We sell lab equipment to technical schools and university robot labs, and they keep asking for a walking robot their students can build from a kit and then program. I want a six-legged teaching robot shaped like a scorpion, with a service stand that keeps every foot off the table while a gait is tried out. Figure on 60 kits a year. Parts and labour should stay under about €900 a kit, and we can't pay for anything up front that takes years to earn back.

It has to walk forwards and backwards and turn on the spot on a smooth indoor floor, at 30 mm/s or better, lifting its feet 15 mm to get over a cable. It takes commands by radio or finds its own way. For that it should notice obstacles ahead and behind, feel contact at the front and measure distance where it looks. It also sends a live picture, and should be able to look 50° to each side and 25° up and down. It runs on 6 V from its own battery, for at least an hour of walking. The labs have 12 V adapters with a 5.5 x 2.1 mm plug, and it should charge from those, unattended, within 18 hours.

On its stand it goes into a locker 550 mm wide, 500 mm deep and 450 mm high, and one student carries both, so keep the pair under 4 kg. Students will handle it all day and set it down hard: count five times its own weight for that, and leave no sharp edges where hands go. A lab technician must be able to change a servo or a worn leg bearing with hand tools.

---

## What the lab asks of it

I budget 2.5 kg for the robot and 0.4 kg for the stand. Adding up the pieces gives about 14% more, 3.3 kg in all, so I load the legs with a 2.9 kg robot, or 28.4 N.

- **Walking:** one middle foot and the two corner feet of the other side stand. The middle foot carries half, 28.4 / 2 = 14.2 N.
- **Set down hard:** 5 x 28.4 / 4 = 36 N on each corner foot.
- **Battery in a knock:** 5 x 0.42 kg x 9.81 = 21 N.

## How few servos can walk

| Walking drive | Servos | Their mass | Stalled current | Result |
|---|---|---|---|---|
| Three joints a leg | 18 | 1.03 kg | 36 A | about 4.2 kg with the stand, before brackets: too heavy |
| Two joints a leg | 12 | 0.68 kg | 24 A | about 3.8 kg before brackets, so barely inside 4 kg, and nine more servos and their supply strain €900 |
| Left stride, right stride, shared lift | 3 | 0.18 kg | 6.3 A | chosen |

The lift servo presses one middle foot down, which raises both corner feet on that side. These swing forward while the other side pushes back. Running the sides against each other turns the robot.

The price of this is a waddle. A planted middle foot cannot travel fore and aft, so the body pivots about it, and a 90 mm stroke at the pushing feet moves the middle of the body about 45 mm.

## Stride: one servo, two legs

An 18 mm servo crank, swinging ±40°, drives a 30 mm crank on the rear leg through a rod. A coupling bar leads on to the front leg. The feet reach 120 mm from hips that turn at least ±22°, so the stroke is at least 2 x 120 x sin 22° = 90 mm.

Feet that slip at a friction of 0.5 need 7.1 N x 0.12 m x 18/30 = 0.51 N m at the servo. It stalls at 1 N m but keeps up only 0.33, so it must not push against a wall for long. Its 1.1 A fuse lets the 1 A of such a push through, so the control program must time it out.

Each corner leg is one 3 mm steel blank, folded so that one plate lies above the deck and one below. A 5.95 mm pin turns in two plastic bushes, whose centres are 11.4 mm apart. Set down hard, each bush takes 36 x 120 / 11.4 = 380 N, or about 11 MPa over 6 x 6 mm.

## Lift: where the margin is thin

The middle foot stands 115.5 mm out from its axis, and the link pulls 69.5 mm inside it. At mid-stroke the servo needs 14.2 x 115.5 / 69.5 x 18 = 425 N mm, or 0.43 N m. Floor friction of 0.5 raises that to 0.57. I therefore choose a stronger digital servo, which keeps up 0.6 N m and stalls at 1.8. With bush friction left out and the floor's guessed, its heating over an hour has to be measured.

One 3 mm channel carries this servo and both middle legs, so the linkage is built on the bench and dowelled under the deck. The axles slip through ears reamed in line and are kept by E-clips.

## A head on the tail's tip

A head at the nose would be simpler, but it would look out from low down. The tail curls forward and holds the camera about 250 mm above the floor. Tilt comes first, ±30°, and pan rides on it, ±60°.

Head and pan servo load the tilt axis with about 0.09 N m, against 0.13 that its servo keeps up. Two 43 g steel weights 71 mm behind the axis give back 0.086 x 9.81 x 0.071 = 0.06 N m. With the head level, pan turns about an upright axis and carries little but friction.

The tail's weight lies far back. The battery therefore sits 56 mm ahead of the middle, which moves the balance 0.42 x 56 / 2.9 = 8 mm forward.

## Senses, supply and leads

- **Sensors:** eight infrared boards look ahead and astern. Each beam leaves its hood through a slot 5 mm wide, 2.5 mm high and 10.6 mm long, which holds it to ±25° sideways and ±13° up and down. A round 2.5 mm tunnel would hold it to ±13° sideways too, and leave gaps between neighbours. Two microswitch levers in plastic sleeves reach 9 mm past the nose, and an ultrasonic rangefinder and a camera ride on the head.
- **Supply:** a 4.5 Ah NiMH pack feeds everything through a 10 A fuse and one main switch. All five servos stalled draw 8.3 A. A steady 0.4 A for 15 hours, ended by a timer, needs only a simple charger and meets the 18 hours.
- **Leads:** most of those in the body are tied or clipped to the deck, clear of the linkage. The head's leads run down between the tail sides. The camera's lead has a 110 mm loop between its ties on head and yoke, so that panning bends it gently.

## Pieces without moulds

Sixty kits a year pay for no mould or press tool, so laser, brake, lathe and printer make nearly everything that isn't bought.

| Pieces | Material | Process | What it asks of the shape |
|---|---|---|---|
| Deck, ribs, shields | aluminium 5052-H32, 3 and 1.5 mm | laser, brake | edges brushed to a 0.3 mm break |
| Tail sides, yoke, head bracket, battery stops | 5052-H32, 2 mm | laser, brake | inside radius of one thickness |
| Lift bracket | 5052-H32, 3 mm | laser, brake, ream | 4 mm bends |
| Middle legs, rods, bars, links | 5052-H32, 4 and 3 mm | laser | flat |
| Corner legs, cranks, weights | steel S235, 3 and 5 mm | laser; legs bent | M3 threads in the plate |
| Hubs, bosses, posts, spacers, stand legs | 6061-T6 | turned; the tail's root spacer sawn | round bar |
| Hip pins, axles, tilt sleeve | stainless 303 | turned, axles ground | running fit |
| Feet, sensor hoods | PA12 | printed | sockets and tunnels for free |
| Stand board | MDF, 4 mm | laser | flat |

Servos, camera, rangefinder, radio, battery, bushes and screws are bought. The sheet-metal pieces that aren't brushed are tumbled after the laser.

## Building it and getting back in

Hips, stride servos and corner legs go on the deck first, then the finished lift, rods and bars. Panel, battery and tail follow, then sensors and main board, ribs, head and shields. The robot is lowered onto four cones that find their holes from 3 mm aside.

A hip pin comes out after one screw. A middle leg's axle is kept by two clips, but the hips stand in its way, so the coupling bars and the lift come off the deck first. The stride servos lie under the main board, so changing one means taking off shields, ribs and board, and its crank below.

## Against the brief

| Target | Verdict |
|---|---|
| 60 a year, no large outlay | met: no moulds |
| Students build and program it | building is to be tried with a class; programming is missed: the main board has no socket for it yet, and needs one within reach |
| €900 | not costed: parts and labour, with every change named here, have to be priced before release |
| Locker 550 x 500 x 450 mm | met: 459 wide with the legs straight out, 440 long, 392 high with the head tilted down |
| 4 kg with stand | met: about 3.3 kg |
| Walk both ways and turn on the spot, 30 mm/s | to be tested; unloaded, a 1 s cycle gives 90 mm/s |
| Feet lift 15 mm | to be tested: 18 mm by geometry, less the play in hips and linkage |
| Look 50° and 25° | met: 60° and 30° |
| Radio, picture, distance | met on the robot; the operator's radio and picture receiver are not part of the kit. Whether the labs have them, or the kit must include them, is still to be asked |
| Obstacles ahead | to be tested: beams reach 50° either side. The flank beams' inner edges run straight ahead, 60 mm beside the nose beam's, which meets them 60 / tan 25° = 130 mm out. Closer in, a narrow post can still stand unseen between them, so the control program must remember it from further out. The wide slots may cost range, which has to be measured |
| Obstacles behind | to be tested, for range as ahead: the two tail beams look 27° outward, and alone would leave a gap about 115 mm wide 300 mm behind them. The eighth board looks straight back between them, and its beam meets theirs 49 / (tan 25° - tan 2°) = 114 mm behind its hood. Closer in, a narrow post can still stand unseen between them, and must be remembered likewise. On the stand, its rear posts reach into the outer edge of the rear flank boards' view, and tests must show that they aren't taken for obstacles |
| Contact at the front | missed between the horns: the levers feel only what meets the two horns. A bumper across the nose, carried by the deck and clear of the infrared beam below, must work both. How it is guided and sprung, and how the deck stops it within the levers' travel, has to be worked out, and tests must show that the jolts of walking don't trip them |
| 6 V, one hour | to be tested: 4.5 Ah at about 3 A is 1.5 h |
| 12 V adapter, 18 h | met, with the main switch off: 0.4 A x 15 h = 6 Ah, 1.33 times the pack's capacity. Timer and thermal cut-out guard it unattended |
| Feet clear of the table | to be tested: 23 mm less 19.3 mm of stroke leaves under 4 mm at full lift, and the MDF board's sag comes off that. Longer stand legs would add to it |
| Set down at five times its weight | to be tested with the lift centred, missed with it off centre: one middle foot then takes 71 N, or up to 5 x 0.425 = 2.1 N m at a servo that stalls at 1.8, so its gears need a stop or a yielding link, still to be worked out |
| No sharp edges | missed on the inner 15 mm of each touch lever, met elsewhere: deck, ribs and shields are brushed, and the other sheet-metal pieces are tumbled. The levers are steel strip 0.3 mm thick, so plastic sleeves, closed at the tip, cover their outer 25 mm. Nearer the hinge a sleeve would jam on the switch's case, and the strip stays bare there, within 4 mm of the case. A guard over it has to be worked out |
| Servo and bearings by hand tools | met, with the board off for a stride servo and the lift off for a middle leg's bearing |

Other trade-offs: no sensor looks straight out to the sides, the feet are glued on, and the main switch is the only stop. It sits between two moving legs, and the lift crank can pinch a finger with 1.8 / 0.018 = 100 N, so a stop button that cuts all servos must go on the tail, clear of the legs. This is missed: whether the button itself or a relay breaks the 8.3 A, what bracket carries it, and how its lead gets past the full clip at the tail's foot have to be worked out.

The model that follows doesn't yet show this stop button, the bumper, the programming socket, the touch levers' guard or the stop or yielding link for the lift servo's gears.

design.py (build123d, millimetres) builds the pieces and their assembly, and ends with product, the parts list, where each made piece names the folder of its shop programs. Its other words: bodies: what moves as one, the first standing still; joins: how the copies of a body hold; joints: a tree, each at 0 in the pose drawn; loops: pins that close a linkage; cables: drawn only; order: each copy with the way it comes from, and how far; show: about six seconds of the product at work; yearly: how many are made in a year; spec: the ratings, loads, sizes and flows of such a product; drives: what moves each axis. Part 1 of 3:

FILE: design.py
"""A scorpion-shaped teaching hexapod on its service stand.

Three servos walk it (left stride, right stride, lift) and two aim the head (tilt, pan).
x runs to the tail and y to the robot's right. Heights named _H are measured from the deck's top face.
"""

from math import asin, atan2, cos, degrees, dist, radians, sin

from build123d import *


LEFT, RIGHT = -1, 1
SIDES = (LEFT, RIGHT)
SHEET = 2
PLATE = 3  # steel: corner legs and cranks
PCB, M4_WASHER_T = 1.6, 0.8
M25_CLEAR, M3_CLEAR, M4_CLEAR = 2.9, 3.4, 4.5
M2_CLOSE, M3_CLOSE, M4_CLOSE = 2.2, 3.2, 4.2
TAP_DRILL, TAP_RUN_OUT = {2: 1.6, 2.5: 2.05, 3: 2.5, 4: 3.3}, 2
PITCH = {2: 0.4, 2.5: 0.45, 3: 0.5, 4: 0.7}
RUNNING = 0.05  # taken off each journal
PIN_PRESS = 0.02  # taken off the reamed hole of an ISO 2338 pin
EDGE_BREAK = 0.3  # brushed onto the cut edges of deck, ribs and shields, which hands meet

# Standard model servo, sold as a unit with motor, gears, potentiometer and driver: 40 x 20 case, ear holes on 49.5 x 10, round horn with M3 holes on a 14 circle
SERVO_L, SERVO_W, SERVO_EARS, SERVO_EAR_T = 40.4, 20, 54.5, 2.5
SERVO_UP, SERVO_DOWN, SERVO_MID, SERVO_LEAD = 10, 26.7, -10.1, 22.7
SERVO_HOLES = [(SERVO_MID + x * 49.5 / 2, y * 10 / 2) for x in (-1, 1) for y in (-1, 1)]
SERVO_WINDOW, SERVO_HUMP = (SERVO_L + 0.5, SERVO_W + 0.5), (-8, 0, 10)
SERVO_NOTCH = (5, 4)  # depth and width: the lead goes through the window with the case
SPLINE_D, HORN_D, HORN_T, HORN_TOP, HORN_CIRCLE, HORN_ACCESS = 5.9, 20, 2.5, 17, 14, 6
HORN_HOLES = [(HORN_CIRCLE / 2 * x, HORN_CIRCLE / 2 * y) for x, y in ((0, -1), (0, 1), (-1, 0), (1, 0))]

# Stand
STAND_SIDE, STAND_T, STAND_X, STAND_SINK_D = 292, 4, -12, 9
STAND_LEG_D, STAND_LEG_L, STAND_PAD_T, STAND_THREAD_L = 17, 39, 5, 11
STAND_LEG_BORE = (10, 20)
STAND_LEGS = [(STAND_X + x * 126, y * 122) for x in (-1, 1) for y in SIDES]
POST_D, POST_L = 11, 65
POST_PIN_D, POST_PIN_LAND, POST_PIN_L, POST_TIP_D, POST_HOLE = 7, 1.5, 6, 1.5, 7.5  # the cones find the deck's holes from 3 mm aside
POSTS = [(x, side * y) for x, y in ((-141, 99), (128, 80)) for side in SIDES]
STAND_Z = STAND_PAD_T + STAND_LEG_L + STAND_T

# Deck: the right half of its outline and windows as (x, y, corner radius)
DECK_T = 3
DECK_Z = STAND_Z + POST_L + DECK_T
DECK_EDGE = [(-214, 26, 20), (-225, 38, 8), (-225, 55, 7), (-212, 55, 6), (-203, 50, 8), (-178, 78, 60), (-153, 93, 14), (-148, 108, 7), (-136, 108, 7), (-127, 96, 16),
             (-52, 109, 60), (-14, 105, 60), (30, 105, 60), (72, 92, 60), (100, 89, 20), (114, 80, 8), (124, 89, 6), (136, 88, 7), (139.5, 72, 20), (159, 30, 40)]
NOSE_WINDOW = [(-200, 17, 5), (-201, 44, 6), (-180, 62, 10), (-148, 58, 8), (-148, 17, 5)]
FLANK_WINDOW = [(-136, 43, 5), (-136, 60, 8), (-118, 75, 10), (-93, 78, 10), (-93, 43, 5)]
MIDDLE_WINDOW_X, MIDDLE_WINDOW = -114, (42, 48, 10)
REAR_WINDOW, REAR_WINDOW_D = (116, 54), 26
LIGHTENING = {-58: (54, 34, 8), 47: (18, 34, 8)}  # x and size of the windows under the pack and between the stride servos
CABLE_HOLES, LIFT_CABLE_HOLE = [(x, side * y) for x, y in ((-78, 46), (72, 14)) for side in SIDES], (-41, -57)
GROMMET, SMALL_GROMMET, GROMMET_FLANGE_T = (20, 15, 25), (12, 8, 16), 2  # hole, bore and flange of standard grommets

# Switch panel on the right flank: sizes from the foot of its outer face, under the switch
PANEL_AT, PANEL_ENDS, PANEL_H, PANEL_SCREWS, PANEL_EDGE = (54, 90), (-29, 10), 31, [(-24, -18), (14, -18)], 5
SWITCH_H, JACK_AT, LAMP_PITCH, LAMP_H, LAMP_D, LAMP_FLANGE_T, LAMP_LEG = 20, (-20.5, 14), 7, 26, 3, 1, 4
LAMPS = [(JACK_AT[0] + k * LAMP_PITCH / 2, LAMP_H) for k in (-1, 1)]  # charging and full
SWITCH_BUSH_D, SWITCH_CASE, SWITCH_PITCH, SWITCH_TAB, JACK_D = 12, (29, 17.5, 20), 9.5, (0.8, 6.3, 8), 8

# P-clips: screw and end lie so far beyond the bore. One grips the tail's leads, the other those of the lift and the left stride servo
CLIP_W, CLIP_T, CLIP_SCREW, CLIP_END = 10, 1.2, 8, 13
TAIL_CLIP_HOLE, TAIL_CLIP_D, FLANK_CLIP_HOLE, FLANK_CLIP_D = (120, -6), 8, (51, -56), 4

# Cable ties: most go through two slots and round the strip between them
TIE_W, TIE_T, TIE_HEAD, TIE_SLOT, TIE_STRIP = 2.5, 1, (4.7, 5, 3.6), 4, 5
NOSE_TIE, FRONT_TIE, REAR_TIE, STERN_TIE, LIFT_TIE = (-142, 30), (-97, 33.5), (94, 14), (94, 0), (-41, -38)  # under the deck
SWITCH_TIE, CHARGE_TIE = (73, 43), (4, 58)  # on the deck
BODY_LEAD_D, PACK_LEAD_D, FLAT_LEAD = 2.5, 3.2, 1.3  # the pack's leads are sleeved
LAYS = {1: [(0, 0.5)], 2: [(-0.5, 0.5), (0.5, 0.5)], 3: [(-0.5, 0.5), (0.5, 0.5), (0, 1.4)]}  # where one, two or three leads lie in a tie, in diameters

# Corner hips: x, y, the leg's angle toward the tail, and the angle of the three-screw flange
HIPS = {"front": (-91, 93.5, -12, -11), "rear": (90, 81, 3, 17)}
FLANGE_T, FLANGE_EDGE = 5, 4.5
FLANGE_HOLES = [(0, -22), (0, 22), (-16.5, 0)]
BUSH = BUSH_BORE, BUSH_OD, BUSH_L, BUSH_FLANGE_D, BUSH_FLANGE_T = 6, 8, 6, 12, 1
BOSS_D, BOSS_SEAT_D, BOSS_GLUE_GAP, HIP_END_PLAY = 14, 11, 0.04, 0.6

# Corner leg: one blade with a plate folded back at the top and a plate folded forward at the bottom; x runs out from the hip
FORK_TOP_H, FORK_GAP = 3.5, 18
FORK_LOW_H = FORK_TOP_H - FORK_GAP
FORK_HEAD_R, FOLD_FROM, FOLD_TO, RELIEF = 7, 21, 44, 3
FORK_LOBE = [(45, 10, 2), (36, 16, 4), (26, 15, 10), (12, 10.5, 20)]
BAR_CRANK, ROD_CRANK, CRANK_W = 18, 30, 10
LEG_REACH, BALL_H = 120, -78
LEG_OUTER, LEG_INNER, LEG_RAIL = (70, -44, 57), (54, -81, 65), 5  # the two circles of the crescent: x, height, radius
LEG_SLOTS = [[(52, -20), (68, 15), (97, 15), (78, -28)], [(101, 15), (82, -28), (100, -52), (130, -52), (130, 15)]]
LEG_EYES, LEG_EYE_D = [(37, -5), (53, -3)], 4.5
TANG_W, TANG_L = 6, 17

# Ball foot
BALL_D, BALL_TOP, DIMPLES, DIMPLE_D, DIMPLE_CIRCLE, DIMPLE_FLOOR, SOCKET_PLAY = 32, 14.5, 8, 5.5, 22, 2, 0.4

# Stride drive
STRIDE_X, STRIDE_Y, STRIDE_CRANK, STRIDE_SWING = 45, 37, 18, 40
ROD_W, ROD_T, ROD_EYE_D = 7, 3, 10
ROD_BUSH = ROD_BUSH_BORE, ROD_BUSH_OD, ROD_BUSH_L, ROD_BUSH_FLANGE_D, ROD_BUSH_FLANGE_T = 4, 5.5, 4, 9.5, 0.75
SHOULDER_L, SHOULDER_HEAD, SHOULDER_THREAD_L, SHOULDER_NECK = 5, (7, 3), 4, (2.4, 0.5)
ROD_LIFT = (SHOULDER_L - ROD_BUSH_L) / 2 + ROD_BUSH_FLANGE_T

# Middle leg: x runs out from its axis and the second figure is the height above that axis
ROCKER_X, ROCKER_Y, ROCKER_H, BLADE_T = -8, 87.5, -16, 4
MIDDLE_REACH, MIDDLE_BALL = 115.5, -61
MIDDLE_OUTER, MIDDLE_INNER = (43.5, -40, 76), (44.5, -73, 72.5)
MIDDLE_ROOT = [(-8.5, -12.5, 6), (-9, 9, 8.5), (20, 7, 6), (27, 21, 8), (53, 22), (60, 38)]
MIDDLE_SLOTS = [[(34, -4), (68, 29), (93, 24), (66, -8)], [(98, 24), (71, -8), (92, -24), (112, -15)]]
MIDDLE_RAILS = (9, 6)
HUB_D, HUB_PITCH, HUB_COLLAR, HUB_NUT, HUB_NUT_SLOT = 12, 1, (16, 3), (16, 3), (2, 1.2)  # M12x1; collar and nut: diameter and length
EARS_L, ROCKER_END_PLAY, AXLE_END_PLAY, AXLE_END = 60, 0.6, 0.5, 1.5
E_CLIP_GROOVE, E_CLIP_D, E_CLIP_T, E_CLIP_MOUTH, AXLE_GROOVE_W = 5, 11, 0.7, 4.1, 0.75  # DIN 6799
AXLE_L = EARS_L + AXLE_END_PLAY + 2 * (AXLE_GROOVE_W + AXLE_END)

# Lift drive
LIFT_H, LIFT_CRANK, LIFT_LINK, LIFT_SWING = -27, 18, 24, 45
LIFT_FACE_X = ROCKER_X + BLADE_T / 2  # the rear faces of crank and blades, on which the links lie
LIFT_X = LIFT_FACE_X - PLATE - HORN_TOP

# Lift bracket
BRACKET_SCREW_X, BRACKET_PITCH = (-17, 21), 9.5
BRACKET_T, BRACKET_BEND, BRACKET_WEB, EAR_W, EAR_R, LIFT_PLATE_W, LIFT_PLATE_DROP = 3, 4, 22, 17, 7, 66, 15
LIFT_SCREW, DOWEL_AT, DOWEL, DOWEL_HOLE = (-11, 30), (-11, 55), (3, 6), 3.1
REAR_EAR_X = LIFT_X + EARS_L - 2 * BRACKET_T
HUB_L = REAR_EAR_X - LIFT_X - 2 * BUSH_FLANGE_T - ROCKER_END_PLAY
HUB_X = (LIFT_X + REAR_EAR_X - HUB_L) / 2
HUB_SEAT_L = LIFT_FACE_X - HUB_X
HUB_THREAD_L = HUB_SEAT_L - BLADE_T + HUB_PITCH  # it runs out one turn inside the blade

# Shields: x and height of the underside's middle, slope, where the tabs stand, and the right half of the outline
SHIELDS = {
    "front": (-162, 36.5, 26.5, 18, [(-53, 58, 60), (-12, 88, 70), (42, 99, 19)]),
    "second": (-75, 65.5, 10.5, 18.5, [(-36, 113, 15), (2, 125.5, 80), (38, 122, 19)]),
    "third": (20.5, 83, 10.5, 20, [(-44, 123, 18), (2, 123, 110), (44, 106, 15)]),
    "rear": (103, 56, -45, 15, [(-27, 110, 14), (10, 98, 40), (27, 62, 50)]),
}
SHIELD_T, TAB_W, TAB_GAP, TAB_SCREW, TAB_END_R = 1.5, 7, 1.2, 8, 3.5
TAB_REACH = 18  # the windows are long enough for the die to pass through them

# Ribs
RIB_T, RIB_BEND, RIB_Y, RIB_DEPTH, RIB_FEET, RIB_FOOT_W, RIB_SCREW = 3, 4, 40, 12, (-218, 140), 12, 8

# Battery, five C cells side by side
BATTERY, BATTERY_X = (130, 50, 26), -56  # well forward, against the weight of the tail
STRAP_T, STRAP_W, STRAP_FOOT, STRAP_SCREW_Y, STRAP_PLAY = 1, 15, 14, 34, 0.7
STOP_W, STOP_H, STOP_FOOT, STOP_SCREW = 30, 18, 25, (20, 8)
PAD, PAD_SQUEEZE = (STRAP_W, 40, 5), 1.5
STRAP_H = BATTERY[2] + PAD[2] - PAD_SQUEEZE

# Main board, a 100 x 160 Eurocard; its sockets are given in the robot's x and y
BOARD, BOARD_X, STANDOFF_L = (100, 160), 12, 50
STANDOFFS = [(x, side * y) for x, y in ((-26, 73), (42, 52)) for side in SIDES]
FRONT_SOCKETS = {"left stride": -56, "left touch": -40, "left front eye": -27, "nose eye": -13, "charge": 13, "right front eye": 27, "right touch": 40, "right stride": 56}
REAR_SOCKETS = {"lift": -72, "left rear eye": -58, "left tail eye": -44, "switch": -29, "battery": -14, "camera": 1, "tilt": 12, "pan": 24, "sonar": 36,
                "stern eye": 48, "right tail eye": 60, "right rear eye": 72}
LAMP_SOCKET = (PANEL_AT[0] + JACK_AT[0], BOARD[1] / 2 - 7)  # on the right edge, over the lamps
RADIO, RADIO_AT, RADIO_RISE = (16, 28), (-14, -58), 2.5
HEADER_PITCH = 2.54  # standard pin headers
RADIO_ROWS = ((RADIO[1] / 2 - 1.5, 5), (1.5 - RADIO[1] / 2, 4))  # y and pins: five for supply and signals, four of ground under the aerial socket, so it fits one way round only
RADIO_PINS = [(HEADER_PITCH * (k - (count - 1) / 2), y) for y, count in RADIO_ROWS for k in range(count)]

# Aerial lead: RG178 coax between SMA connectors, 1/4-36 UNS
COAX_D, SMA_D, SMA_PITCH, SMA_HOLE, SMA_FLATS, SMA_GRIP = 1.8, 6.35, 0.706, 6.5, 8, 4.5
SOCKET_L, PLUG_L, BOOT_L = 8, 8, 25
JACK_BODY, JACK_THREAD_L, JACK_FERRULE, JACK_NUT_T = 7, 11, (3, 12), 1.8

# The radio's aerial stands on an outrigger on the right of the tail, above the shields: sizes from the root of its shelf
OUTRIGGER_AT, OUTRIGGER_T, OUTRIGGER_BEND, OUTRIGGER_W, OUTRIGGER_LEG, OUTRIGGER_NECK = (199.5, 125), 3, 4, 10, 23, 22
OUTRIGGER_SCREWS, STUB_AT, STUB_D, STUB_L = (-8, -18), (-44, 46), 9.5, 48

# Infrared boards: sizes run out from the inner screw. Nose, stern and tail boards look ahead; those on the flanks look askew, past the legs and the stand's front posts, while its rear posts reach into the outer edge of the rear ones' view
EYE_BOARD, EYE_HEEL, AHEAD = (56, 22), 5, 0
STRAIGHT_EYE, SKEW_EYE, EYE_SKEW = (30, 42.5, 16), (40, 15, 30.5), 65  # outer screw, hood and socket
EYE_TAPER, EYE_NECK = (30, 37), 6  # one side of a skew board is cut back, 6 mm clear of the post
EYE_SPACER, TAIL_EYE_SPACER, SPACER_D = 7, 15, 6
NOSE_EYE_X, FRONT_EYE, REAR_EYE_TURN, TAIL_EYE = -172, (-122.5, 39), 106, (113, 23, 27)

# Hood over emitter and receiver
HOOD, HOOD_WALL, HOOD_POCKET = (17, 15, 8.4), 1, 5.4
RECEIVER_CELL, EMITTER_CELL = (-3, 7.2), (4, 5.2)  # y and width, with room for the solder joints
TUNNEL_W, TUNNEL_D, TUNNEL_H, HOOD_PEG, PEG_D, PEG_HOLE = 5, 2.5, 4.3, (4.5, 3.5), 1.7, 2
POCKET_X = HOOD_WALL + (HOOD_POCKET - HOOD[0]) / 2

# Touch switches: the sleeved levers reach 9 mm ahead of the deck's horns, which take the push once they have switched
TOUCH_AT, TOUCH_TURN, TOUCH_CASE, TOUCH_BELOW, TOUCH_PITCH = (-207.5, 28), 110, (19.8, 10.2, 6.4), 2.9, 9.5
LEVER_HINGE, LEVER, LEVER_ROLL_D, LEVER_SLOPE, LEVER_SWING = (-8.6, 7.6), (40, 0.3, 3.6), 1.2, 12.5, 10.5
SLEEVE_FROM, SLEEVE_WALL = 15, 0.5  # nearer the hinge, the sleeve would jam on the case

# Tail: each ring is x, height, slant, length, width, and the length and width of its opening
TAIL_Y, TAIL_TIP_R, TAIL_KINK_H, TAIL_LEAN = 24, 20, 145, 5
TAIL_ROOT_RING = (148, 38, 44, 66, 40, 36, 22)
TAIL_RINGS = [TAIL_ROOT_RING, (171.5, 75.5, 66, 64, 43, 34, 28), (184, 121, 98, 66, 43, 37, 24), (161.5, 166.5, 132, 66, 38, 33, 21), (122, 199, 156, 66, 38, 0, 0)]
TAIL_FOOT, TAIL_FOOT_W, TAIL_SCREWS, TAIL_SCREW_Y = (120, 150), 12, (126, 144), 26
TAIL_SPACERS, ROOT_SPACER, TAIL_SPACER_D, TAIL_THREAD_L = [(180, 151), (143, 184)], (166, 55), 8, 9

# Tilting yoke: sizes from the tilt axis
TILT_X, TILT_H, TILT_SWING, TILT_SERVO_SLANT = 97.5, 207.5, 30, 20
PILLAR_FLATS, PILLAR_L, TILT_END_PLAY = 5.5, 8, 1.5  # hexagon M3 standoffs, screwed to the right side, carry the servo
PIVOT_D, PIVOT_FLANGE_D, PIVOT_FLANGE_T = 5, 8, 1
TILT_SERVO_Y = TAIL_Y - SHEET - PILLAR_L - SERVO_EAR_T
ARM_Y = TILT_SERVO_Y + HORN_TOP
TILT_SLEEVE_L = ARM_Y + SHEET - TAIL_Y + TILT_END_PLAY
ARM_EDGE = [(55, -5, 3), (63, -7, 8), (69, -16, 4), (79, -16, 4), (79, 15, 4), (70, 15, 4), (62, 9, 12), (50, 7.5, 25), (20, 16.5, 70), (-14, 12, 12)]
CROSS_FROM, CROSS_TO, CROSS_TOP = -34, -19, -22.5
WING_AT, WING_SLANT, WING_L, WING_W = (-15, -17), 14.5, 61, 12
PAN_TIES, CAMERA_TIE, TIE_EAR = [(-49, 17), (-26, 17)], (-10, -11), 4.5  # the pan servo's lead under the cross plate, and the camera's on an ear behind it
WEIGHT_T, WEIGHT_CENTRE, WEIGHT_RADII, WEIGHT_ANGLE, WEIGHT_SCREWS = 5, -20, (85, 101), 21.5, [(72.5, -8.5), (72.5, 8.5)]

# Panning head: sizes from the pan axis and the horn's face
PAN_X, PAN_SWING, TONGUE_W, TONGUE_NOSE = 36.5, 60, 28, 19
PAN_H = TILT_H + CROSS_TOP + HORN_TOP
HEAD_WEB, HEAD_DROP, HEAD_NECK_W, HEAD_W, HEAD_FLOOR_L = -21, 47, 14, 20, 29
SONAR, SONAR_DROP, SONAR_SPACER, CAN_D, CAN_L, CAN_Y = (43, 20), 8, 12, 16, 12, 11
SONAR_SCREWS = [(7.5, -19), (-7.5, 19)]  # height and y on the board
CAMERA_D, CAMERA_L, CAMERA_DROP, CAMERA_SCREW_Y, LENS_D, LENS_L = 36, 19, 41, 6, 18, 14
BASE_D, BASE_T, BASE_X, BASE_BOSS, BASE_SCREWS, BASE_LID_SCREW_Y = 62, 16, 11.5, (30, 22, 4), (14, 24), 22
CAMERA_THREAD_L, HEAD_LEAD_D, SERVO_LEAD_D, TIE_X = 7, 4, 2, -15
FLOOR_TIE_X = 36.5  # the camera's lead is tied to the floor's left edge, outside the servo's sweep
LOOM_RING, LOOM_RISE, LOOM_R = TAIL_RINGS[2], 7, 3.8  # three leads are tied inside this ring's front rail, and the coax outside it
AERIAL_AT, AERIAL_WAY, AERIAL_L = (27, -12, -15), (27, -37, -11), 43

LOW, HIGH = (Align.CENTER, Align.CENTER, Align.MIN), (Align.CENTER, Align.CENTER, Align.MAX)


# ---------------------------------------------------------------- shared features

def outline(corners):
    """A closed outline through corners (x, y) or (x, y, radius)."""
    if sum(a[0] * b[1] - b[0] * a[1] for a, b in zip(corners, corners[1:] + corners[:1])) < 0:
        corners = corners[::-1]
    with BuildSketch() as shape:
        with BuildLine():
            FilletPolyline(*[c[:2] for c in corners], radius=[c[2] if len(c) > 2 else 0 for c in corners], close=True)
        make_face()
    return shape.sketch


def flipped(corners):
    return [(x, -y, *radius) for x, y, *radius in corners]


def both_halves(corners):
    return corners + flipped(corners)[::-1]


def oval(length, width):
    """Two long arcs with round tips."""
    tip = 0.36 * width
    flank = tip + ((length / 2 - tip) ** 2 + (width / 2 - tip) ** 2) / (width - 2 * tip)
    with BuildSketch() as shape:
        with Locations((0, flank - width / 2)):
            Circle(flank)
        with Locations((0, width / 2 - flank)):
            Circle(flank, mode=Mode.INTERSECT)
        fillet(shape.vertices(), tip)
    return shape.sketch


def crescent(outer, inner, within, corner=0):
    """What lies inside one circle, outside another and within an outline."""
    with BuildSketch() as shape:
        with Locations(outer[:2]):
            Circle(outer[2])
        with Locations(inner[:2]):
            Circle(inner[2], mode=Mode.SUBTRACT)
        add(outline(within), mode=Mode.INTERSECT)
        if corner:
            fillet(shape.vertices(), corner)
    return shape.sketch


def fold(start, end, first, second, t=SHEET, radius=None):
    """The quarter round of a bend about the line start to end, between the directions first and second. Its inner radius is one thickness, unless given."""
    way, radius = Vector(end) - Vector(start), radius or t
    if way.dot(Vector(first).cross(Vector(second))) < 0:
        first = second
    with BuildPart() as bend:
        with BuildSketch(Plane(origin=start, x_dir=first, z_dir=way)):
            Circle(radius + t)
            Circle(radius, mode=Mode.SUBTRACT)
            Rectangle(radius + 2 * t, radius + 2 * t, align=(Align.MIN, Align.MIN), mode=Mode.INTERSECT)
        extrude(amount=way.length)
    return bend.part


def holes(centres, d):
    with BuildSketch() as pattern:
        with Locations(*centres):
            Circle(d / 2)
    return pattern.sketch


def servo_seat(hole, notch=False):
    """Window and four screw holes for a servo, about its output. One that goes in bottom first needs the notch."""
    with BuildSketch() as seat:
        with Locations((SERVO_MID, 0)):
            RectangleRounded(*SERVO_WINDOW, 0.8)
        if notch:
            with Locations((SERVO_MID + SERVO_WINDOW[0] / 2, 0)):
                RectangleRounded(2 * SERVO_NOTCH[0], SERVO_NOTCH[1], 1.5)
        add(holes(SERVO_HOLES, hole))
    return seat.sketch


def horn_seat(screws=4):
    with BuildSketch() as seat:
        Circle(HORN_ACCESS / 2)
        add(holes(HORN_HOLES[:screws], M3_CLEAR))
    return seat.sketch


def tie_slots(t):
    """For leads that run along x."""
    with BuildSketch() as slots:
        with GridLocations(0, TIE_STRIP + t, 1, 2):
            Rectangle(TIE_SLOT, t)
    return slots.sketch


def turned(section, corners=()):
    """A piece turned about z from its half section (radius, z); the corners named get a lead-in."""
    with BuildPart() as piece:
        with BuildSketch(Plane.XZ) as half:
            add(outline(section))
            for k in corners:
                chamfer(half.vertices().sort_by_distance((*section[k], 0))[0], 0.3)
        revolve(axis=Axis.Z)
    return piece.part


def mirrored(piece):
    with BuildPart() as other:
        mirror(piece, about=Plane.XZ)
    return other.part


# ---------------------------------------------------------------- places

FLIP = Rot(180, 0, 0)
TO_TAIL, TO_NOSE = Rot(0, 90, 0), Rot(0, -90, 0)


def on_deck(x, y, h=0):
    return Pos(x, y, DECK_Z + h)


def under_deck(x, y):
    return on_deck(x, y, -DECK_T) * FLIP


def outward(side):
    """Turns +z toward that side of the robot."""
    return Rot(-90 * side, 0, 0)


def plan(place):
    return place.position.X, place.position.Y


def hip(end, side, flange=False):
    """On a hip's axis, with x pointing out along the leg or square to the flange."""
    x, y, leg, slant = HIPS[end]
    return on_deck(x, side * y) * Rot(0, 0, side * (90 - (slant if flange else leg)))


def eye_place(x, y, turn, spacer=EYE_SPACER):
    """An infrared board hangs parts down; its origin is the inner screw, and its x points out."""
    return on_deck(x, y, -DECK_T - spacer) * Rot(0, 0, turn) * FLIP


def eye_sizes(hand):
    return SKEW_EYE if hand else STRAIGHT_EYE


def hood_place(hand):
    """On its board, with x along the beam."""
    return Pos(eye_sizes(hand)[1], 0, PCB) * Rot(0, 0, hand * EYE_SKEW)


def shield_place(name):
    x, h, slope = SHIELDS[name][:3]
    return on_deck(x, 0, h) * Rot(0, -slope, 0)


def on_shield(name, along, above):
    """x and height of a point given along a shield and above its underside."""
    point = (shield_place(name) * Pos(along, 0, above)).position
    return point.X, point.Z - DECK_Z


CORNERS = [(end, side) for side in SIDES for end in HIPS]
FLANGE_SCREWS = [hip(*corner, flange=True) * Pos(*hole) for corner in CORNERS for hole in FLANGE_HOLES]
SHARED_SCREWS = [hip("rear", side, flange=True) * Pos(0, -side * FLANGE_HOLES[1][1]) for side in SIDES]  # these also carry an infrared board
STRIDE_SERVOS = [on_deck(STRIDE_X, side * STRIDE_Y, SERVO_EAR_T) * FLIP for side in SIDES]
STRIDE_CRANKS = [on_deck(STRIDE_X, side * STRIDE_Y, FORK_LOW_H - PLATE) * Rot(0, 0, 90 * side) for side in SIDES]
LIFT_SERVO = on_deck(LIFT_X, 0, LIFT_H) * TO_TAIL * Rot(0, 0, -90)
BRACKET_SCREWS = both_halves([*[(x, ROCKER_Y + k * BRACKET_PITCH / 2) for x in BRACKET_SCREW_X for k in (-1, 1)], LIFT_SCREW])
DOWELS = both_halves([DOWEL_AT])
BATTERY_STOPS = [on_deck(BATTERY_X, 0) * Rot(0, 0, turn) * Pos(BATTERY[0] / 2 + STRAP_PLAY, 0) for turn in (180, 0)]
STOP_SCREWS = [place * Pos(*hole, SHEET) for place in BATTERY_STOPS for hole in both_halves([STOP_SCREW])]
TOUCH_SWITCHES = [on_deck(TOUCH_AT[0], side * TOUCH_AT[1], -DECK_T - TOUCH_CASE[2] / 2) * Rot(0, 0, side * TOUCH_TURN) * Rot(90 - 90 * side, 0, 0) for side in SIDES]  # the left one lies on its other face
TOUCH_SCREWS = [plan(place * Pos(k * TOUCH_PITCH / 2, 0)) for place in TOUCH_SWITCHES for k in (-1, 1)]
SIDE_NAMES = (("left", LEFT), ("right", RIGHT))
EYES = {  # each board's place, and the hand to which it looks, seen from above
    "nose eye": (eye_place(NOSE_EYE_X, 0, 180), AHEAD),
    **{f"{word} front eye": (eye_place(FRONT_EYE[0], side * FRONT_EYE[1], 90 * side), -side) for word, side in SIDE_NAMES},
    **{f"{word} rear eye": (eye_place(*plan(screw), REAR_EYE_TURN * side) * Pos(-SKEW_EYE[0], 0), side) for (word, side), screw in zip(SIDE_NAMES, SHARED_SCREWS)},
    "stern eye": (eye_place(TAIL_EYE[0], 0, 0), AHEAD),
    **{f"{word} tail eye": (eye_place(TAIL_EYE[0], side * TAIL_EYE[1], TAIL_EYE[2] * side, TAIL_EYE_SPACER), AHEAD) for word, side in SIDE_NAMES},
}
PANEL = on_deck(*PANEL_AT)
DECK_TIES = {  # each tie's place, with x along its leads, and how many it holds
    "left nose": (under_deck(*flipped([NOSE_TIE])[0]), 2), "right nose": (under_deck(*NOSE_TIE), 1),
    "left front": (under_deck(*flipped([FRONT_TIE])[0]), 3), "right front": (under_deck(*FRONT_TIE), 2),
    "left rear": (under_deck(*flipped([REAR_TIE])[0]), 2), "right rear": (under_deck(*REAR_TIE), 2),
    "stern": (under_deck(*STERN_TIE), 1), "lift": (under_deck(*LIFT_TIE) * Rot(0, 0, 90), 1), "switch": (on_deck(*SWITCH_TIE) * Rot(0, 0, -90), 3), "charge": (on_deck(*CHARGE_TIE) * Rot(0, 0, 180), 2),
}
EYE_SCREWS = [place * Pos(x, 0) for name, (place, hand) in EYES.items() for x in (0, eye_sizes(hand)[0]) if x == 0 or "rear" not in name]


def stride_pins(side):
    """Servo crank, rod and bar on the rear leg, bar on the front leg; z points out of the plate, along the pin."""
    under = FORK_LOW_H - PLATE
    return [STRIDE_CRANKS[side > 0] * Pos(STRIDE_CRANK, 0) * FLIP,
            *[hip(end, side) * Pos(-crank, 0, under) * FLIP for end, crank in (("rear", ROD_CRANK), ("rear", BAR_CRANK), ("front", BAR_CRANK))]]


ROD_L = dist(*map(plan, stride_pins(LEFT)[:2]))
BAR_L = dist(*map(plan, stride_pins(LEFT)[2:]))


# ---------------------------------------------------------------- chassis

def make_deck(edge_break=EDGE_BREAK):
    with BuildPart() as deck:
        with BuildSketch():
            add(outline(both_halves(DECK_EDGE)))
            for window in (NOSE_WINDOW, FLANK_WINDOW):
                add(outline(window), mode=Mode.SUBTRACT)
                add(outline(flipped(window)), mode=Mode.SUBTRACT)
            with Locations((MIDDLE_WINDOW_X, 0)):
                RectangleRounded(*MIDDLE_WINDOW, mode=Mode.SUBTRACT)
            for x, window in LIGHTENING.items():
                with Locations((x, 0)):
                    RectangleRounded(*window, mode=Mode.SUBTRACT)
            with Locations(*map(plan, STRIDE_SERVOS)):
                add(servo_seat(3), mode=Mode.SUBTRACT)
            for place, _ in DECK_TIES.values():
                with Locations(plan(place)):
                    add(tie_slots(DECK_T), rotation=place.orientation.Z, mode=Mode.SUBTRACT)
            for centres, d in (
                (both_halves([REAR_WINDOW]), REAR_WINDOW_D),
                (CABLE_HOLES, GROMMET[0]),
                ([LIFT_CABLE_HOLE], SMALL_GROMMET[0]),
                ([plan(hip(*corner)) for corner in CORNERS], BOSS_SEAT_D + 0.2),
                (POSTS, POST_HOLE),
                ([TAIL_CLIP_HOLE, FLANK_CLIP_HOLE], M4_CLEAR),
                ([*map(plan, FLANGE_SCREWS), *STANDOFFS, *both_halves([(x, TAIL_SCREW_Y) for x in TAIL_SCREWS])], M3_CLEAR),
                (BRACKET_SCREWS, M25_CLEAR),
                (DOWELS, DOWEL_HOLE),
                ([*map(plan, EYE_SCREWS + STOP_SCREWS), *both_halves([(BATTERY_X, STRAP_SCREW_Y), *[(x, RIB_Y + RIB_SCREW) for x in RIB_FEET]])], 3),
                ([plan(PANEL * Pos(*hole)) for hole in PANEL_SCREWS], 3),
                (TOUCH_SCREWS, 2),
            ):
                add(holes(centres, d), mode=Mode.SUBTRACT)
        extrude(amount=-DECK_T)
        if edge_break:  # the outline, and the windows that take a finger
            rims = [wire for face in deck.faces().filter_by(Plane.XY) for wire in face.wires() if min(tuple(wire.bounding_box().size)[:2]) > REAR_WINDOW_D - 1]
            chamfer([edge for wire in rims for edge in wire.edges()], edge_break)
    return deck.part


def shield_ends(name):
    along = [corner[0] for corner in SHIELDS[name][4]]
    return min(along), max(along)


def make_left_rib(edge_break=EDGE_BREAK):
    """Its outer face is y = 0. The shields lie in shallow notches of its top edge, which is relieved for their bends."""
    front, rear = RIB_FEET
    half, start = RIB_FOOT_W / 2, RIB_T + RIB_BEND
    top = [(front - half, start), (front - half, 14, 4), (front + half + 0.5, 15.5, 1)]
    for name in SHIELDS:
        first, last = shield_ends(name)
        tab = SHIELDS[name][3]
        if name != "front":
            top.append(on_shield(name, first - 0.5, SHIELD_T))
        top.append(on_shield(name, first - 0.5, 0))
        for middle in (-tab, tab):
            a, b = middle - TAB_W / 2 - TAB_GAP, middle + TAB_W / 2 + TAB_GAP
            top += [on_shield(name, u, n) for u, n in ((a, 0), (a, -SHIELD_T - 0.5), (b, -SHIELD_T - 0.5), (b, 0))]
        top += [on_shield(name, last + 0.5, 0), on_shield(name, last + 0.5, SHIELD_T)]
    top += [(rear + half, 14, 5), (rear + half, start)]
    under = [(rear - half, start), (rear - half, 9.5, 3), (*on_shield("rear", -41, -RIB_DEPTH), 20), (*on_shield("second", -43, -RIB_DEPTH), 40),
             (*on_shield("front", -41, -RIB_DEPTH), 10), (front + half, start + 1.5, 1), (front + half, start)]
    with BuildPart() as rib:
        with BuildSketch(Plane.XZ):
            add(outline(top + under))
            add(holes([on_shield(name, k * shield[3], -TAB_SCREW) for name, shield in SHIELDS.items() for k in (-1, 1)], 3), mode=Mode.SUBTRACT)
        extrude(amount=-RIB_T)
        if edge_break:  # all round, but for the roots of the feet
            chamfer([edge for face in rib.faces().filter_by(Plane.XZ) for edge in face.outer_wire().edges() if edge.center().Z > start + edge_break], edge_break)
        for x in RIB_FEET:
            add(fold((x - half, -RIB_BEND, start), (x + half, -RIB_BEND, start), (0, 1, 0), (0, 0, -1), RIB_T, RIB_BEND))
        with BuildSketch():
            for x in RIB_FEET:
                add(outline([(x - half, -RIB_BEND), (x + half, -RIB_BEND), (x + half, -RIB_SCREW - half, 5), (x - half, -RIB_SCREW - half, 5)]))
            add(holes([(x, -RIB_SCREW) for x in RIB_FEET], M3_CLEAR), mode=Mode.SUBTRACT)
        extrude(amount=RIB_T)
    return rib.part


def make_right_rib(edge_break=EDGE_BREAK):
    return mirrored(make_left_rib(edge_break))


def shield(name, edge_break):
    """A flat plate with four tabs cut from it and bent down beside the ribs."""
    tab, half = SHIELDS[name][3:]
    root, tip = RIB_Y - SHIELD_T, TAB_SCREW + TAB_END_R
    window = TAB_W + 2 * TAB_GAP
    reach = root + TAB_REACH
    with BuildPart() as plate:
        with BuildSketch():
            add(outline(both_halves(half)))
            for x in (-tab, tab):
                cut = [(x - window / 2, root - TAB_GAP), (x - TAB_W / 2, root - TAB_GAP), (x - TAB_W / 2, root), (x + TAB_W / 2, root), (x + TAB_W / 2, root - TAB_GAP),
                       (x + window / 2, root - TAB_GAP), (x + window / 2, reach, window / 2 - 0.25), (x - window / 2, reach, window / 2 - 0.25)]
                add(outline(cut), mode=Mode.SUBTRACT)
                add(outline(flipped(cut)), mode=Mode.SUBTRACT)
        extrude(amount=SHIELD_T)
        if edge_break:  # the outline, and the windows but for the roots of the tabs
            faces = plate.faces().filter_by(Plane.XY)
            windows = [edge for face in faces for wire in face.inner_wires() for edge in wire.edges() if abs(edge.center().Y) > RIB_Y]
            chamfer([edge for face in faces for edge in face.outer_wire().edges()] + windows, edge_break)
        for side in SIDES:
            for x in (-tab, tab):
                a, b = x - TAB_W / 2, x + TAB_W / 2
                add(fold((a, side * root, -SHIELD_T), (b, side * root, -SHIELD_T), (0, 0, 1), (0, side, 0), SHIELD_T))
                with BuildSketch(Plane.XZ.offset(-side * RIB_Y)):
                    add(outline([(a, -SHIELD_T), (b, -SHIELD_T), (b, -tip, TAB_END_R - 0.25), (a, -tip, TAB_END_R - 0.25)]))
                    add(holes([(x, -TAB_SCREW)], M3_CLEAR), mode=Mode.SUBTRACT)
                extrude(amount=-side * SHIELD_T)
    return plate.part


def make_front_shield(edge_break=EDGE_BREAK):
    return shield("front", edge_break)


def make_second_shield(edge_break=EDGE_BREAK):
    return shield("second", edge_break)


def make_third_shield(edge_break=EDGE_BREAK):
    return shield("third", edge_break)


def make_rear_shield(edge_break=EDGE_BREAK):
    return shield("rear", edge_break)


def make_battery_strap():
    y, top, w = BATTERY[1] / 2 + STRAP_PLAY, STRAP_H, STRAP_W / 2
    with BuildPart() as strap:
        with BuildSketch(Plane.XY.offset(top)):
            Rectangle(STRAP_W, 2 * (y - STRAP_T))
        extrude(amount=STRAP_T)
        for k in SIDES:
            add(fold((-w, k * (y - STRAP_T), top - STRAP_T), (w, k * (y - STRAP_T), top - STRAP_T), (0, 0, 1), (0, k, 0), STRAP_T))
            with Locations((0, k * (y + STRAP_T / 2), 2 * STRAP_T)):
                Box(STRAP_W, STRAP_T, top - 3 * STRAP_T, align=LOW)
            add(fold((-w, k * (y + 2 * STRAP_T), 2 * STRAP_T), (w, k * (y + 2 * STRAP_T), 2 * STRAP_T), (0, 0, -1), (0, -k, 0), STRAP_T))
            with BuildSketch():
                add(outline([(-w, k * (y + 2 * STRAP_T)), (w, k * (y + 2 * STRAP_T)), (w, k * (y + STRAP_FOOT), 3), (-w, k * (y + STRAP_FOOT), 3)]))
                add(holes([(0, k * STRAP_SCREW_Y)], M3_CLEAR), mode=Mode.SUBTRACT)
            extrude(amount=STRAP_T)
    return strap.part


def make_battery_stop():
    half, start = STOP_W / 2, 2 * SHEET
    with BuildPart() as stop:
        with BuildSketch():
            add(outline(both_halves([(start, half), (STOP_FOOT, half, 3)])))
            add(holes(both_halves([STOP_SCREW]), M3_CLEAR), mode=Mode.SUBTRACT)
        extrude(amount=SHEET)
        add(fold((start, -half, start), (start, half, start), (-1, 0, 0), (0, 0, -1)))
        with BuildSketch(Plane.YZ):
            add(outline([(-half, start), (half, start), (half, STOP_H, 3), (-half, STOP_H, 3)]))
        extrude(amount=SHEET)
    return stop.part


def make_switch_panel():
    """An angle that holds main switch, charge socket and the charger's lamps, with their terminals and leads above the deck. Its outer face is y = 0."""
    (a, b), start, (x, y) = PANEL_ENDS, 2 * SHEET, PANEL_SCREWS[1]
    with BuildPart() as panel:
        with BuildSketch():
            add(outline([(a, -start), (b, -start), (b, y + PANEL_EDGE, 1), (x + PANEL_EDGE, y + PANEL_EDGE, 3), (x + PANEL_EDGE, y - PANEL_EDGE, 3), (a, y - PANEL_EDGE, 3)]))
            add(holes(PANEL_SCREWS, M3_CLEAR), mode=Mode.SUBTRACT)
        extrude(amount=SHEET)
        add(fold((a, -start, start), (b, -start, start), (0, 1, 0), (0, 0, -1)))
        with BuildSketch(Plane.XZ):
            add(outline([(a, start), (b, start), (b, PANEL_H, 4), (a, PANEL_H, 4)]))
            add(holes([(0, SWITCH_H)], SWITCH_BUSH_D + 0.2), mode=Mode.SUBTRACT)  # M12 switch bush
            add(holes([JACK_AT], JACK_D + 0.2), mode=Mode.SUBTRACT)  # M8 socket
            add(holes(LAMPS, LAMP_D + 0.2), mode=Mode.SUBTRACT)  # 3 mm LEDs
            with Locations((0, SWITCH_H - SWITCH_BUSH_D / 2)):
                Rectangle(1.6, 1.4)  # key, against the switch's turning
        extrude(amount=SHEET)
    return panel.part


# ---------------------------------------------------------------- corner legs and stride drive

def make_hip_flange():
    with BuildPart() as flange:
        with BuildSketch():
            add(outline([*FLANGE_HOLES[:1], (4.5, 0), *FLANGE_HOLES[1:]]))
            offset(amount=FLANGE_EDGE)
            Circle(BOSS_SEAT_D / 2, mode=Mode.SUBTRACT)
            add(holes(FLANGE_HOLES, 3), mode=Mode.SUBTRACT)
        extrude(amount=FLANGE_T)
    return flange.part


BOSS_L = FORK_GAP - 2 * BUSH_FLANGE_T - HIP_END_PLAY
BOSS_H = FORK_LOW_H + BUSH_FLANGE_T + HIP_END_PLAY / 2
HIP_PIN_L = FORK_GAP + PLATE + HIP_END_PLAY / 2


def make_hip_boss():
    """Bonded into the flange from below with retaining compound, it rises through the deck and takes a bush at each end."""
    bore, shoulder, seat = BUSH_OD / 2, -DECK_T - FLANGE_T - BOSS_H, (BOSS_SEAT_D - BOSS_GLUE_GAP) / 2
    return turned([(bore, 0), (BOSS_D / 2, 0), (BOSS_D / 2, shoulder), (seat, shoulder), (seat, BOSS_L), (bore, BOSS_L)], (0, 1, 4, 5))


def make_hip_pin():
    """A tube that the leg's screw clamps to the upper plate. It slips through the lower one, so the fork is never drawn together."""
    bore, journal = M4_CLOSE / 2, (BUSH_BORE - RUNNING) / 2
    return turned([(bore, 0), (journal, 0), (journal, HIP_PIN_L), (bore, HIP_PIN_L)], (1, 2))


def fork_plate(crank):
    """A leg's folded plate: a head round the hip and a lobe beside the blade, which lies on +y."""
    edge, neck = 1.5 * PLATE, FOLD_FROM - PLATE
    with BuildSketch() as plate:
        add(outline([(0, -FORK_HEAD_R), (neck, -FORK_HEAD_R, 2), (neck, edge + PLATE / 2), (FOLD_FROM, edge + PLATE / 2), (FOLD_FROM, edge), (FOLD_TO, edge), *FORK_LOBE, (0, FORK_HEAD_R)]))
        Circle(FORK_HEAD_R)
        if crank:
            with Locations((-ROD_CRANK / 2, 0)):
                SlotCenterToCenter(ROD_CRANK, CRANK_W)
            add(holes([(-BAR_CRANK, 0), (-ROD_CRANK, 0)], 3), mode=Mode.SUBTRACT)
        Circle((BUSH_BORE if crank else M4_CLOSE) / 2, mode=Mode.SUBTRACT)
    return plate.sketch


def tang(reach, ball):
    """The end of a blade, which goes into the foot."""
    a, b, top = reach - TANG_W / 2, reach + TANG_W / 2, ball + BALL_TOP
    return outline([(a, top), (a, top - TANG_L, 2), (b, top - TANG_L, 2), (b, top)])


def make_left_leg():
    high, low, blade = FORK_TOP_H - PLATE, FORK_LOW_H + PLATE, FOLD_TO + RELIEF
    slot_outer, slot_inner = (*LEG_OUTER[:2], LEG_OUTER[2] - LEG_RAIL), (*LEG_INNER[:2], LEG_INNER[2] + LEG_RAIL)
    ankle = BALL_H + BALL_TOP
    with BuildPart() as leg:
        with BuildSketch(Plane.XZ.offset(-PLATE / 2)):
            add(crescent(LEG_OUTER, LEG_INNER, [(blade, -20), (blade, high), (blade + 12, 20), (135, 20), (135, ankle), (100, ankle)]))
            add(outline([(FOLD_FROM, low), (FOLD_TO, low), (FOLD_TO, low + PLATE / 2), (blade, low + PLATE / 2), (blade, high - PLATE / 2), (FOLD_TO, high - PLATE / 2), (FOLD_TO, high), (FOLD_FROM, high)]))
            add(tang(LEG_REACH, BALL_H))
            for slot in LEG_SLOTS:
                add(crescent(slot_outer, slot_inner, slot, 1.5), mode=Mode.SUBTRACT)
            add(holes(LEG_EYES, LEG_EYE_D), mode=Mode.SUBTRACT)
        extrude(amount=PLATE)
        add(fold((FOLD_FROM, 1.5 * PLATE, high), (FOLD_TO, 1.5 * PLATE, high), (0, -1, 0), (0, 0, 1), PLATE))
        with BuildSketch(Plane.XY.offset(FORK_TOP_H)):
            add(fork_plate(crank=False))
        extrude(amount=PLATE)
        add(fold((FOLD_FROM, -1.5 * PLATE, low), (FOLD_TO, -1.5 * PLATE, low), (0, 1, 0), (0, 0, -1), PLATE))
        with BuildSketch(Plane((0, 0, FORK_LOW_H), x_dir=(1, 0, 0), z_dir=(0, 0, -1))):
            add(fork_plate(crank=True))
        extrude(amount=PLATE)
    return leg.part


def make_right_leg():
    return mirrored(make_left_leg())


def ball_foot(blade):
    with BuildPart() as foot:
        Sphere(BALL_D / 2)
        split(bisect_by=Plane.XY.offset(BALL_TOP), keep=Keep.BOTTOM)
        with BuildSketch(Plane.XY.offset(DIMPLE_FLOOR)):
            with PolarLocations(DIMPLE_CIRCLE / 2, DIMPLES, start_angle=180 / DIMPLES):
                Circle(DIMPLE_D / 2)
        extrude(amount=BALL_D / 2, mode=Mode.SUBTRACT)
        with Locations((0, 0, BALL_TOP)):
            Box(TANG_W + SOCKET_PLAY, blade + SOCKET_PLAY, TANG_L + 0.5, align=HIGH, mode=Mode.SUBTRACT)
    return foot.part


def make_corner_foot():
    return ball_foot(PLATE)


def make_middle_foot():
    return ball_foot(BLADE_T)


def crank(pins):
    """A plate on a servo horn, with an M3 thread for each pin."""
    with BuildPart() as plate:
        with BuildSketch():
            Circle(HORN_D / 2 + 1)
            for x in pins:
                with Locations((x / 2, 0)):
                    SlotCenterToCenter(abs(x), CRANK_W)
            add(horn_seat(), mode=Mode.SUBTRACT)
            add(holes([(x, 0) for x in pins], 3), mode=Mode.SUBTRACT)
        extrude(amount=PLATE)
    return plate.part


def make_stride_crank():
    return crank([STRIDE_CRANK])


def link(length):
    with BuildPart() as bar:
        with BuildSketch():
            with Locations((length / 2, 0)):
                Rectangle(length, ROD_W)
            add(holes([(0, 0), (length, 0)], ROD_EYE_D))
            add(holes([(0, 0), (length, 0)], ROD_BUSH_OD), mode=Mode.SUBTRACT)
        extrude(amount=ROD_T)
    return bar.part


def make_stride_rod():
    return link(ROD_L)


def make_coupling_bar():
    return link(BAR_L)


# ---------------------------------------------------------------- middle legs and lift drive

def make_middle_leg():
    pin = (LIFT_CRANK - ROCKER_Y, LIFT_H - LIFT_LINK - ROCKER_H)
    slot_outer, slot_inner = (*MIDDLE_OUTER[:2], MIDDLE_OUTER[2] - MIDDLE_RAILS[0]), (*MIDDLE_INNER[:2], MIDDLE_INNER[2] + MIDDLE_RAILS[1])
    ankle = MIDDLE_BALL + BALL_TOP
    with BuildPart() as leg:
        with BuildSketch():
            add(crescent(MIDDLE_OUTER, MIDDLE_INNER, [(12, -28), (12, 2), (45, 17), *MIDDLE_ROOT[-2:], (130, 38), (130, ankle), (90, ankle)]))
            add(outline([(pin[0], pin[1] + CRANK_W / 2), (-38, -21, 60), *MIDDLE_ROOT[:-1], (52, 12), (10, -10), (-4, -22, 20), (-32, -31, 60), (pin[0], pin[1] - CRANK_W / 2)]))
            add(holes([pin], CRANK_W))
            add(tang(MIDDLE_REACH, MIDDLE_BALL))
            for slot in MIDDLE_SLOTS:
                add(crescent(slot_outer, slot_inner, slot, 2), mode=Mode.SUBTRACT)
            Circle(HUB_D / 2, mode=Mode.SUBTRACT)
            add(holes([pin], 3), mode=Mode.SUBTRACT)
        extrude(amount=BLADE_T / 2, both=True)
    return leg.part

def make_rocker_hub():
    """A nut clamps the blade against its collar, and retaining compound fills the seat and locks the thread. It takes a bush at each end."""
    bore, seat, collar, back, lead = BUSH_OD / 2, (HUB_D - BOSS_GLUE_GAP) / 2, HUB_COLLAR[0] / 2, HUB_SEAT_L + HUB_COLLAR[1], 0.7 * HUB_PITCH
    return turned([(bore, 0), (seat - lead, 0), (seat, lead), (seat, HUB_SEAT_L), (collar, HUB_SEAT_L), (collar, back), (HUB_D / 2, back), (HUB_D / 2, HUB_L), (bore, HUB_L)], (0, 7, 8))


def make_rocker_axle():
    """Ground to slip by hand through both ears and both bushes; an E-clip outside each ear keeps it."""
    with BuildPart() as axle:
        add(make_dowel(BUSH_BORE - RUNNING, AXLE_L))
        for z in (AXLE_END, AXLE_L - AXLE_END - AXLE_GROOVE_W):
            with BuildSketch(Plane.XY.offset(z)):
                Circle(BUSH_BORE / 2)
                Circle(E_CLIP_GROOVE / 2, mode=Mode.SUBTRACT)
            extrude(amount=AXLE_GROOVE_W, mode=Mode.SUBTRACT)
    return axle.part


def make_lift_bracket():
    """One channel carries the whole lift, dowelled under the deck: the servo hangs in its front flange, and each middle leg between two ears that are reamed in line."""
    under = -DECK_T - BRACKET_T
    drop, front, rear = under - BRACKET_BEND, LIFT_X + BRACKET_BEND, REAR_EAR_X - BRACKET_BEND
    inner, outer, relieved = ROCKER_Y - EAR_W / 2, ROCKER_Y + EAR_W / 2, front + BRACKET_T / 2
    left, right = -SERVO_MID - LIFT_PLATE_W / 2, -SERVO_MID + LIFT_PLATE_W / 2
    wing = [(relieved, inner), (front, inner), (front, outer), (rear, outer), (rear, inner), (front + BRACKET_WEB, inner, 3)]
    with BuildPart() as bracket:
        with BuildSketch(Plane.XY.offset(under)):
            add(outline([*both_halves(wing), (relieved, left), (front, left), (front, right), (relieved, right)]))
            add(holes(BRACKET_SCREWS, 2.5), mode=Mode.SUBTRACT)
            add(holes(DOWELS, DOWEL[0] - PIN_PRESS), mode=Mode.SUBTRACT)
        extrude(amount=BRACKET_T)
        add(fold((front, left, drop), (front, right, drop), (-1, 0, 0), (0, 0, 1), BRACKET_T, BRACKET_BEND))
        with BuildSketch(Plane.YZ.offset(LIFT_X)):
            add(outline([(left, drop), (right, drop), (right, LIFT_H - LIFT_PLATE_DROP, 5), (left, LIFT_H - LIFT_PLATE_DROP, 5)]))
            with Locations((0, LIFT_H)):
                add(servo_seat(3, notch=True), rotation=180, mode=Mode.SUBTRACT)
        extrude(amount=-BRACKET_T)
        for x, way in ((front, -1), (rear, 1)):
            for side in SIDES:
                a, b = side * inner, side * outer
                add(fold((x, a, drop), (x, b, drop), (way, 0, 0), (0, 0, 1), BRACKET_T, BRACKET_BEND))
                with BuildSketch(Plane.YZ.offset(x + way * BRACKET_BEND)):
                    add(outline([(a, drop), (b, drop), (b, ROCKER_H - EAR_R, EAR_R), (a, ROCKER_H - EAR_R, EAR_R)]))
                    add(holes([(side * ROCKER_Y, ROCKER_H)], BUSH_BORE), mode=Mode.SUBTRACT)
                extrude(amount=way * BRACKET_T)
    return bracket.part


def make_lift_crank():
    return crank([-LIFT_CRANK, LIFT_CRANK])


def make_lift_link():
    return link(LIFT_LINK)


# ---------------------------------------------------------------- tail and head

KINK = Axis((0, -SHEET, TAIL_KINK_H), (-1, 0, 0))
SPREAD = Pos(KINK.position) * Rot(-TAIL_LEAN, 0, 0) * Pos(-KINK.position)  # takes the left side's lower part from upright to its place
ROOT_SPACER_AT = (Pos(0, -TAIL_Y) * SPREAD * Pos(ROOT_SPACER[0], SHEET, ROOT_SPACER[1])).position


def tail_side(servo):
    (a, b), tip, lean = TAIL_FOOT, Pos(TILT_X, TILT_H), radians(TAIL_LEAN)
    start = TAIL_KINK_H - (TAIL_KINK_H - 2 * SHEET - 3 * SHEET * sin(lean)) / cos(lean)
    heel = (SPREAD * Pos(0, 2 * SHEET, start)).position
    with BuildPart() as plate:
        with BuildSketch(Plane.XZ):
            add(outline([(a, start), (b, start), (b - 2, 24), (a + 8, 26), (a, 12, 20)]))
            with Locations(tip):
                Circle(TAIL_TIP_R)
            for x, h, slant, length, width, *_ in TAIL_RINGS:
                with Locations((x, h)):
                    add(oval(length, width), rotation=slant)
            for x, h, slant, _, _, length, width in TAIL_RINGS[:-1]:
                with Locations((x, h)):
                    add(oval(length, width), rotation=slant, mode=Mode.SUBTRACT)
            add(holes([*TAIL_SPACERS, ROOT_SPACER], M3_CLEAR), mode=Mode.SUBTRACT)
            with Locations(tip):
                Circle((HORN_D + 1.5 if servo else M3_CLEAR) / 2, mode=Mode.SUBTRACT)
                if servo:
                    add(holes(SERVO_HOLES, M3_CLEAR), rotation=180 - TILT_SERVO_SLANT, mode=Mode.SUBTRACT)
                    add(holes([SERVO_HUMP[:2]], SERVO_HUMP[2] + 2), rotation=180 - TILT_SERVO_SLANT, mode=Mode.SUBTRACT)
            if servo:
                add(holes([(OUTRIGGER_AT[0], OUTRIGGER_AT[1] + z) for z in OUTRIGGER_SCREWS], M3_CLEAR), mode=Mode.SUBTRACT)
        extrude(amount=-SHEET)
        lower = split(bisect_by=Plane.XY.offset(TAIL_KINK_H), keep=Keep.BOTTOM, mode=Mode.PRIVATE)
        split(bisect_by=Plane.XY.offset(TAIL_KINK_H), keep=Keep.TOP)
        revolve(plate.faces().sort_by(Axis.Z)[0], KINK, TAIL_LEAN)
        add(SPREAD * lower)
        revolve(plate.faces().sort_by(Axis.Z)[0], Axis(heel, (1, 0, 0)), 90 + TAIL_LEAN)
        with BuildSketch():
            add(outline([(a, heel.Y), (b, heel.Y), (b, heel.Y + TAIL_FOOT_W, 3), (a, heel.Y + TAIL_FOOT_W, 3)]))
            add(holes([(x, TAIL_Y - TAIL_SCREW_Y) for x in TAIL_SCREWS], M3_CLEAR), mode=Mode.SUBTRACT)
        extrude(amount=SHEET)
    return plate.part


def make_left_tail_side():
    return tail_side(servo=False)


def make_right_tail_side():
    return mirrored(tail_side(servo=True))


def make_aerial_outrigger():
    """Its leg is screwed to the tail at y = 0, and its shelf carries the aerial's jack."""
    half, root, arm = OUTRIGGER_W / 2, OUTRIGGER_T + OUTRIGGER_BEND, Vector(STUB_AT) - Vector(0, OUTRIGGER_NECK)
    with BuildPart() as outrigger:
        with BuildSketch():
            add(outline([(-half, root), (half, root), (half, OUTRIGGER_NECK), (-half, OUTRIGGER_NECK)]))
            with Locations(Vector(STUB_AT) - arm / 2):
                SlotCenterToCenter(arm.length, OUTRIGGER_W, rotation=degrees(atan2(arm.Y, arm.X)))
            add(holes([STUB_AT], SMA_HOLE + 2 * OUTRIGGER_T + 1))
            add(holes([STUB_AT], SMA_HOLE), mode=Mode.SUBTRACT)  # SMA bulkhead jack
        extrude(amount=OUTRIGGER_T)
        add(fold((-half, root, -OUTRIGGER_BEND), (half, root, -OUTRIGGER_BEND), (0, -1, 0), (0, 0, 1), OUTRIGGER_T, OUTRIGGER_BEND))
        with BuildSketch(Plane.XZ):
            add(outline([(-half, -OUTRIGGER_BEND), (half, -OUTRIGGER_BEND), (half, -OUTRIGGER_LEG, 4), (-half, -OUTRIGGER_LEG, 4)]))
            add(holes([(0, z) for z in OUTRIGGER_SCREWS], 3), mode=Mode.SUBTRACT)
        extrude(amount=-OUTRIGGER_T)
    return outrigger.part


def tapped_rod(section, corners, thread, depth, ends):
    with BuildPart() as rod:
        add(turned(section, corners))
        for z, align in ends:
            with Locations((0, 0, z)):
                Cylinder(thread / 2, depth, align=align, mode=Mode.SUBTRACT)
                Cylinder(TAP_DRILL[thread] / 2, depth + TAP_RUN_OUT, align=align, mode=Mode.SUBTRACT)
    return rod.part


def make_tail_spacer():
    r, length = TAIL_SPACER_D / 2, 2 * (TAIL_Y - SHEET)
    return tapped_rod([(0, 0), (r, 0), (r, length), (0, length)], (1, 2), 3, TAIL_THREAD_L, [(0, LOW), (length, HIGH)])


def root_spacer_end(side):
    """The middle of an end face, with z pointing out of it."""
    return Pos(0, -side * ROOT_SPACER_AT.Y) * Rot(side * (TAIL_LEAN - 90), 0, 0)


def make_root_spacer():
    """Its ends are sawn to the lean of the sides, and tapped square to them."""
    with BuildPart() as rod:
        Cylinder(TAIL_SPACER_D / 2, TAIL_SPACER_D - 2 * ROOT_SPACER_AT.Y, rotation=(90, 0, 0))
        for side in SIDES:
            split(bisect_by=Plane(root_spacer_end(side)), keep=Keep.BOTTOM)
            with Locations(root_spacer_end(side)):
                Cylinder(3 / 2, TAIL_THREAD_L, align=HIGH, mode=Mode.SUBTRACT)
                Cylinder(TAP_DRILL[3] / 2, TAIL_THREAD_L + TAP_RUN_OUT, align=HIGH, mode=Mode.SUBTRACT)
    return rod.part


def make_tilt_sleeve():
    bore, journal, rim, top = M3_CLOSE / 2, (PIVOT_D - RUNNING) / 2, PIVOT_FLANGE_D / 2, TILT_SLEEVE_L + PIVOT_FLANGE_T
    return turned([(bore, 0), (journal, 0), (journal, TILT_SLEEVE_L), (rim, TILT_SLEEVE_L), (rim, top), (bore, top)], (1,))
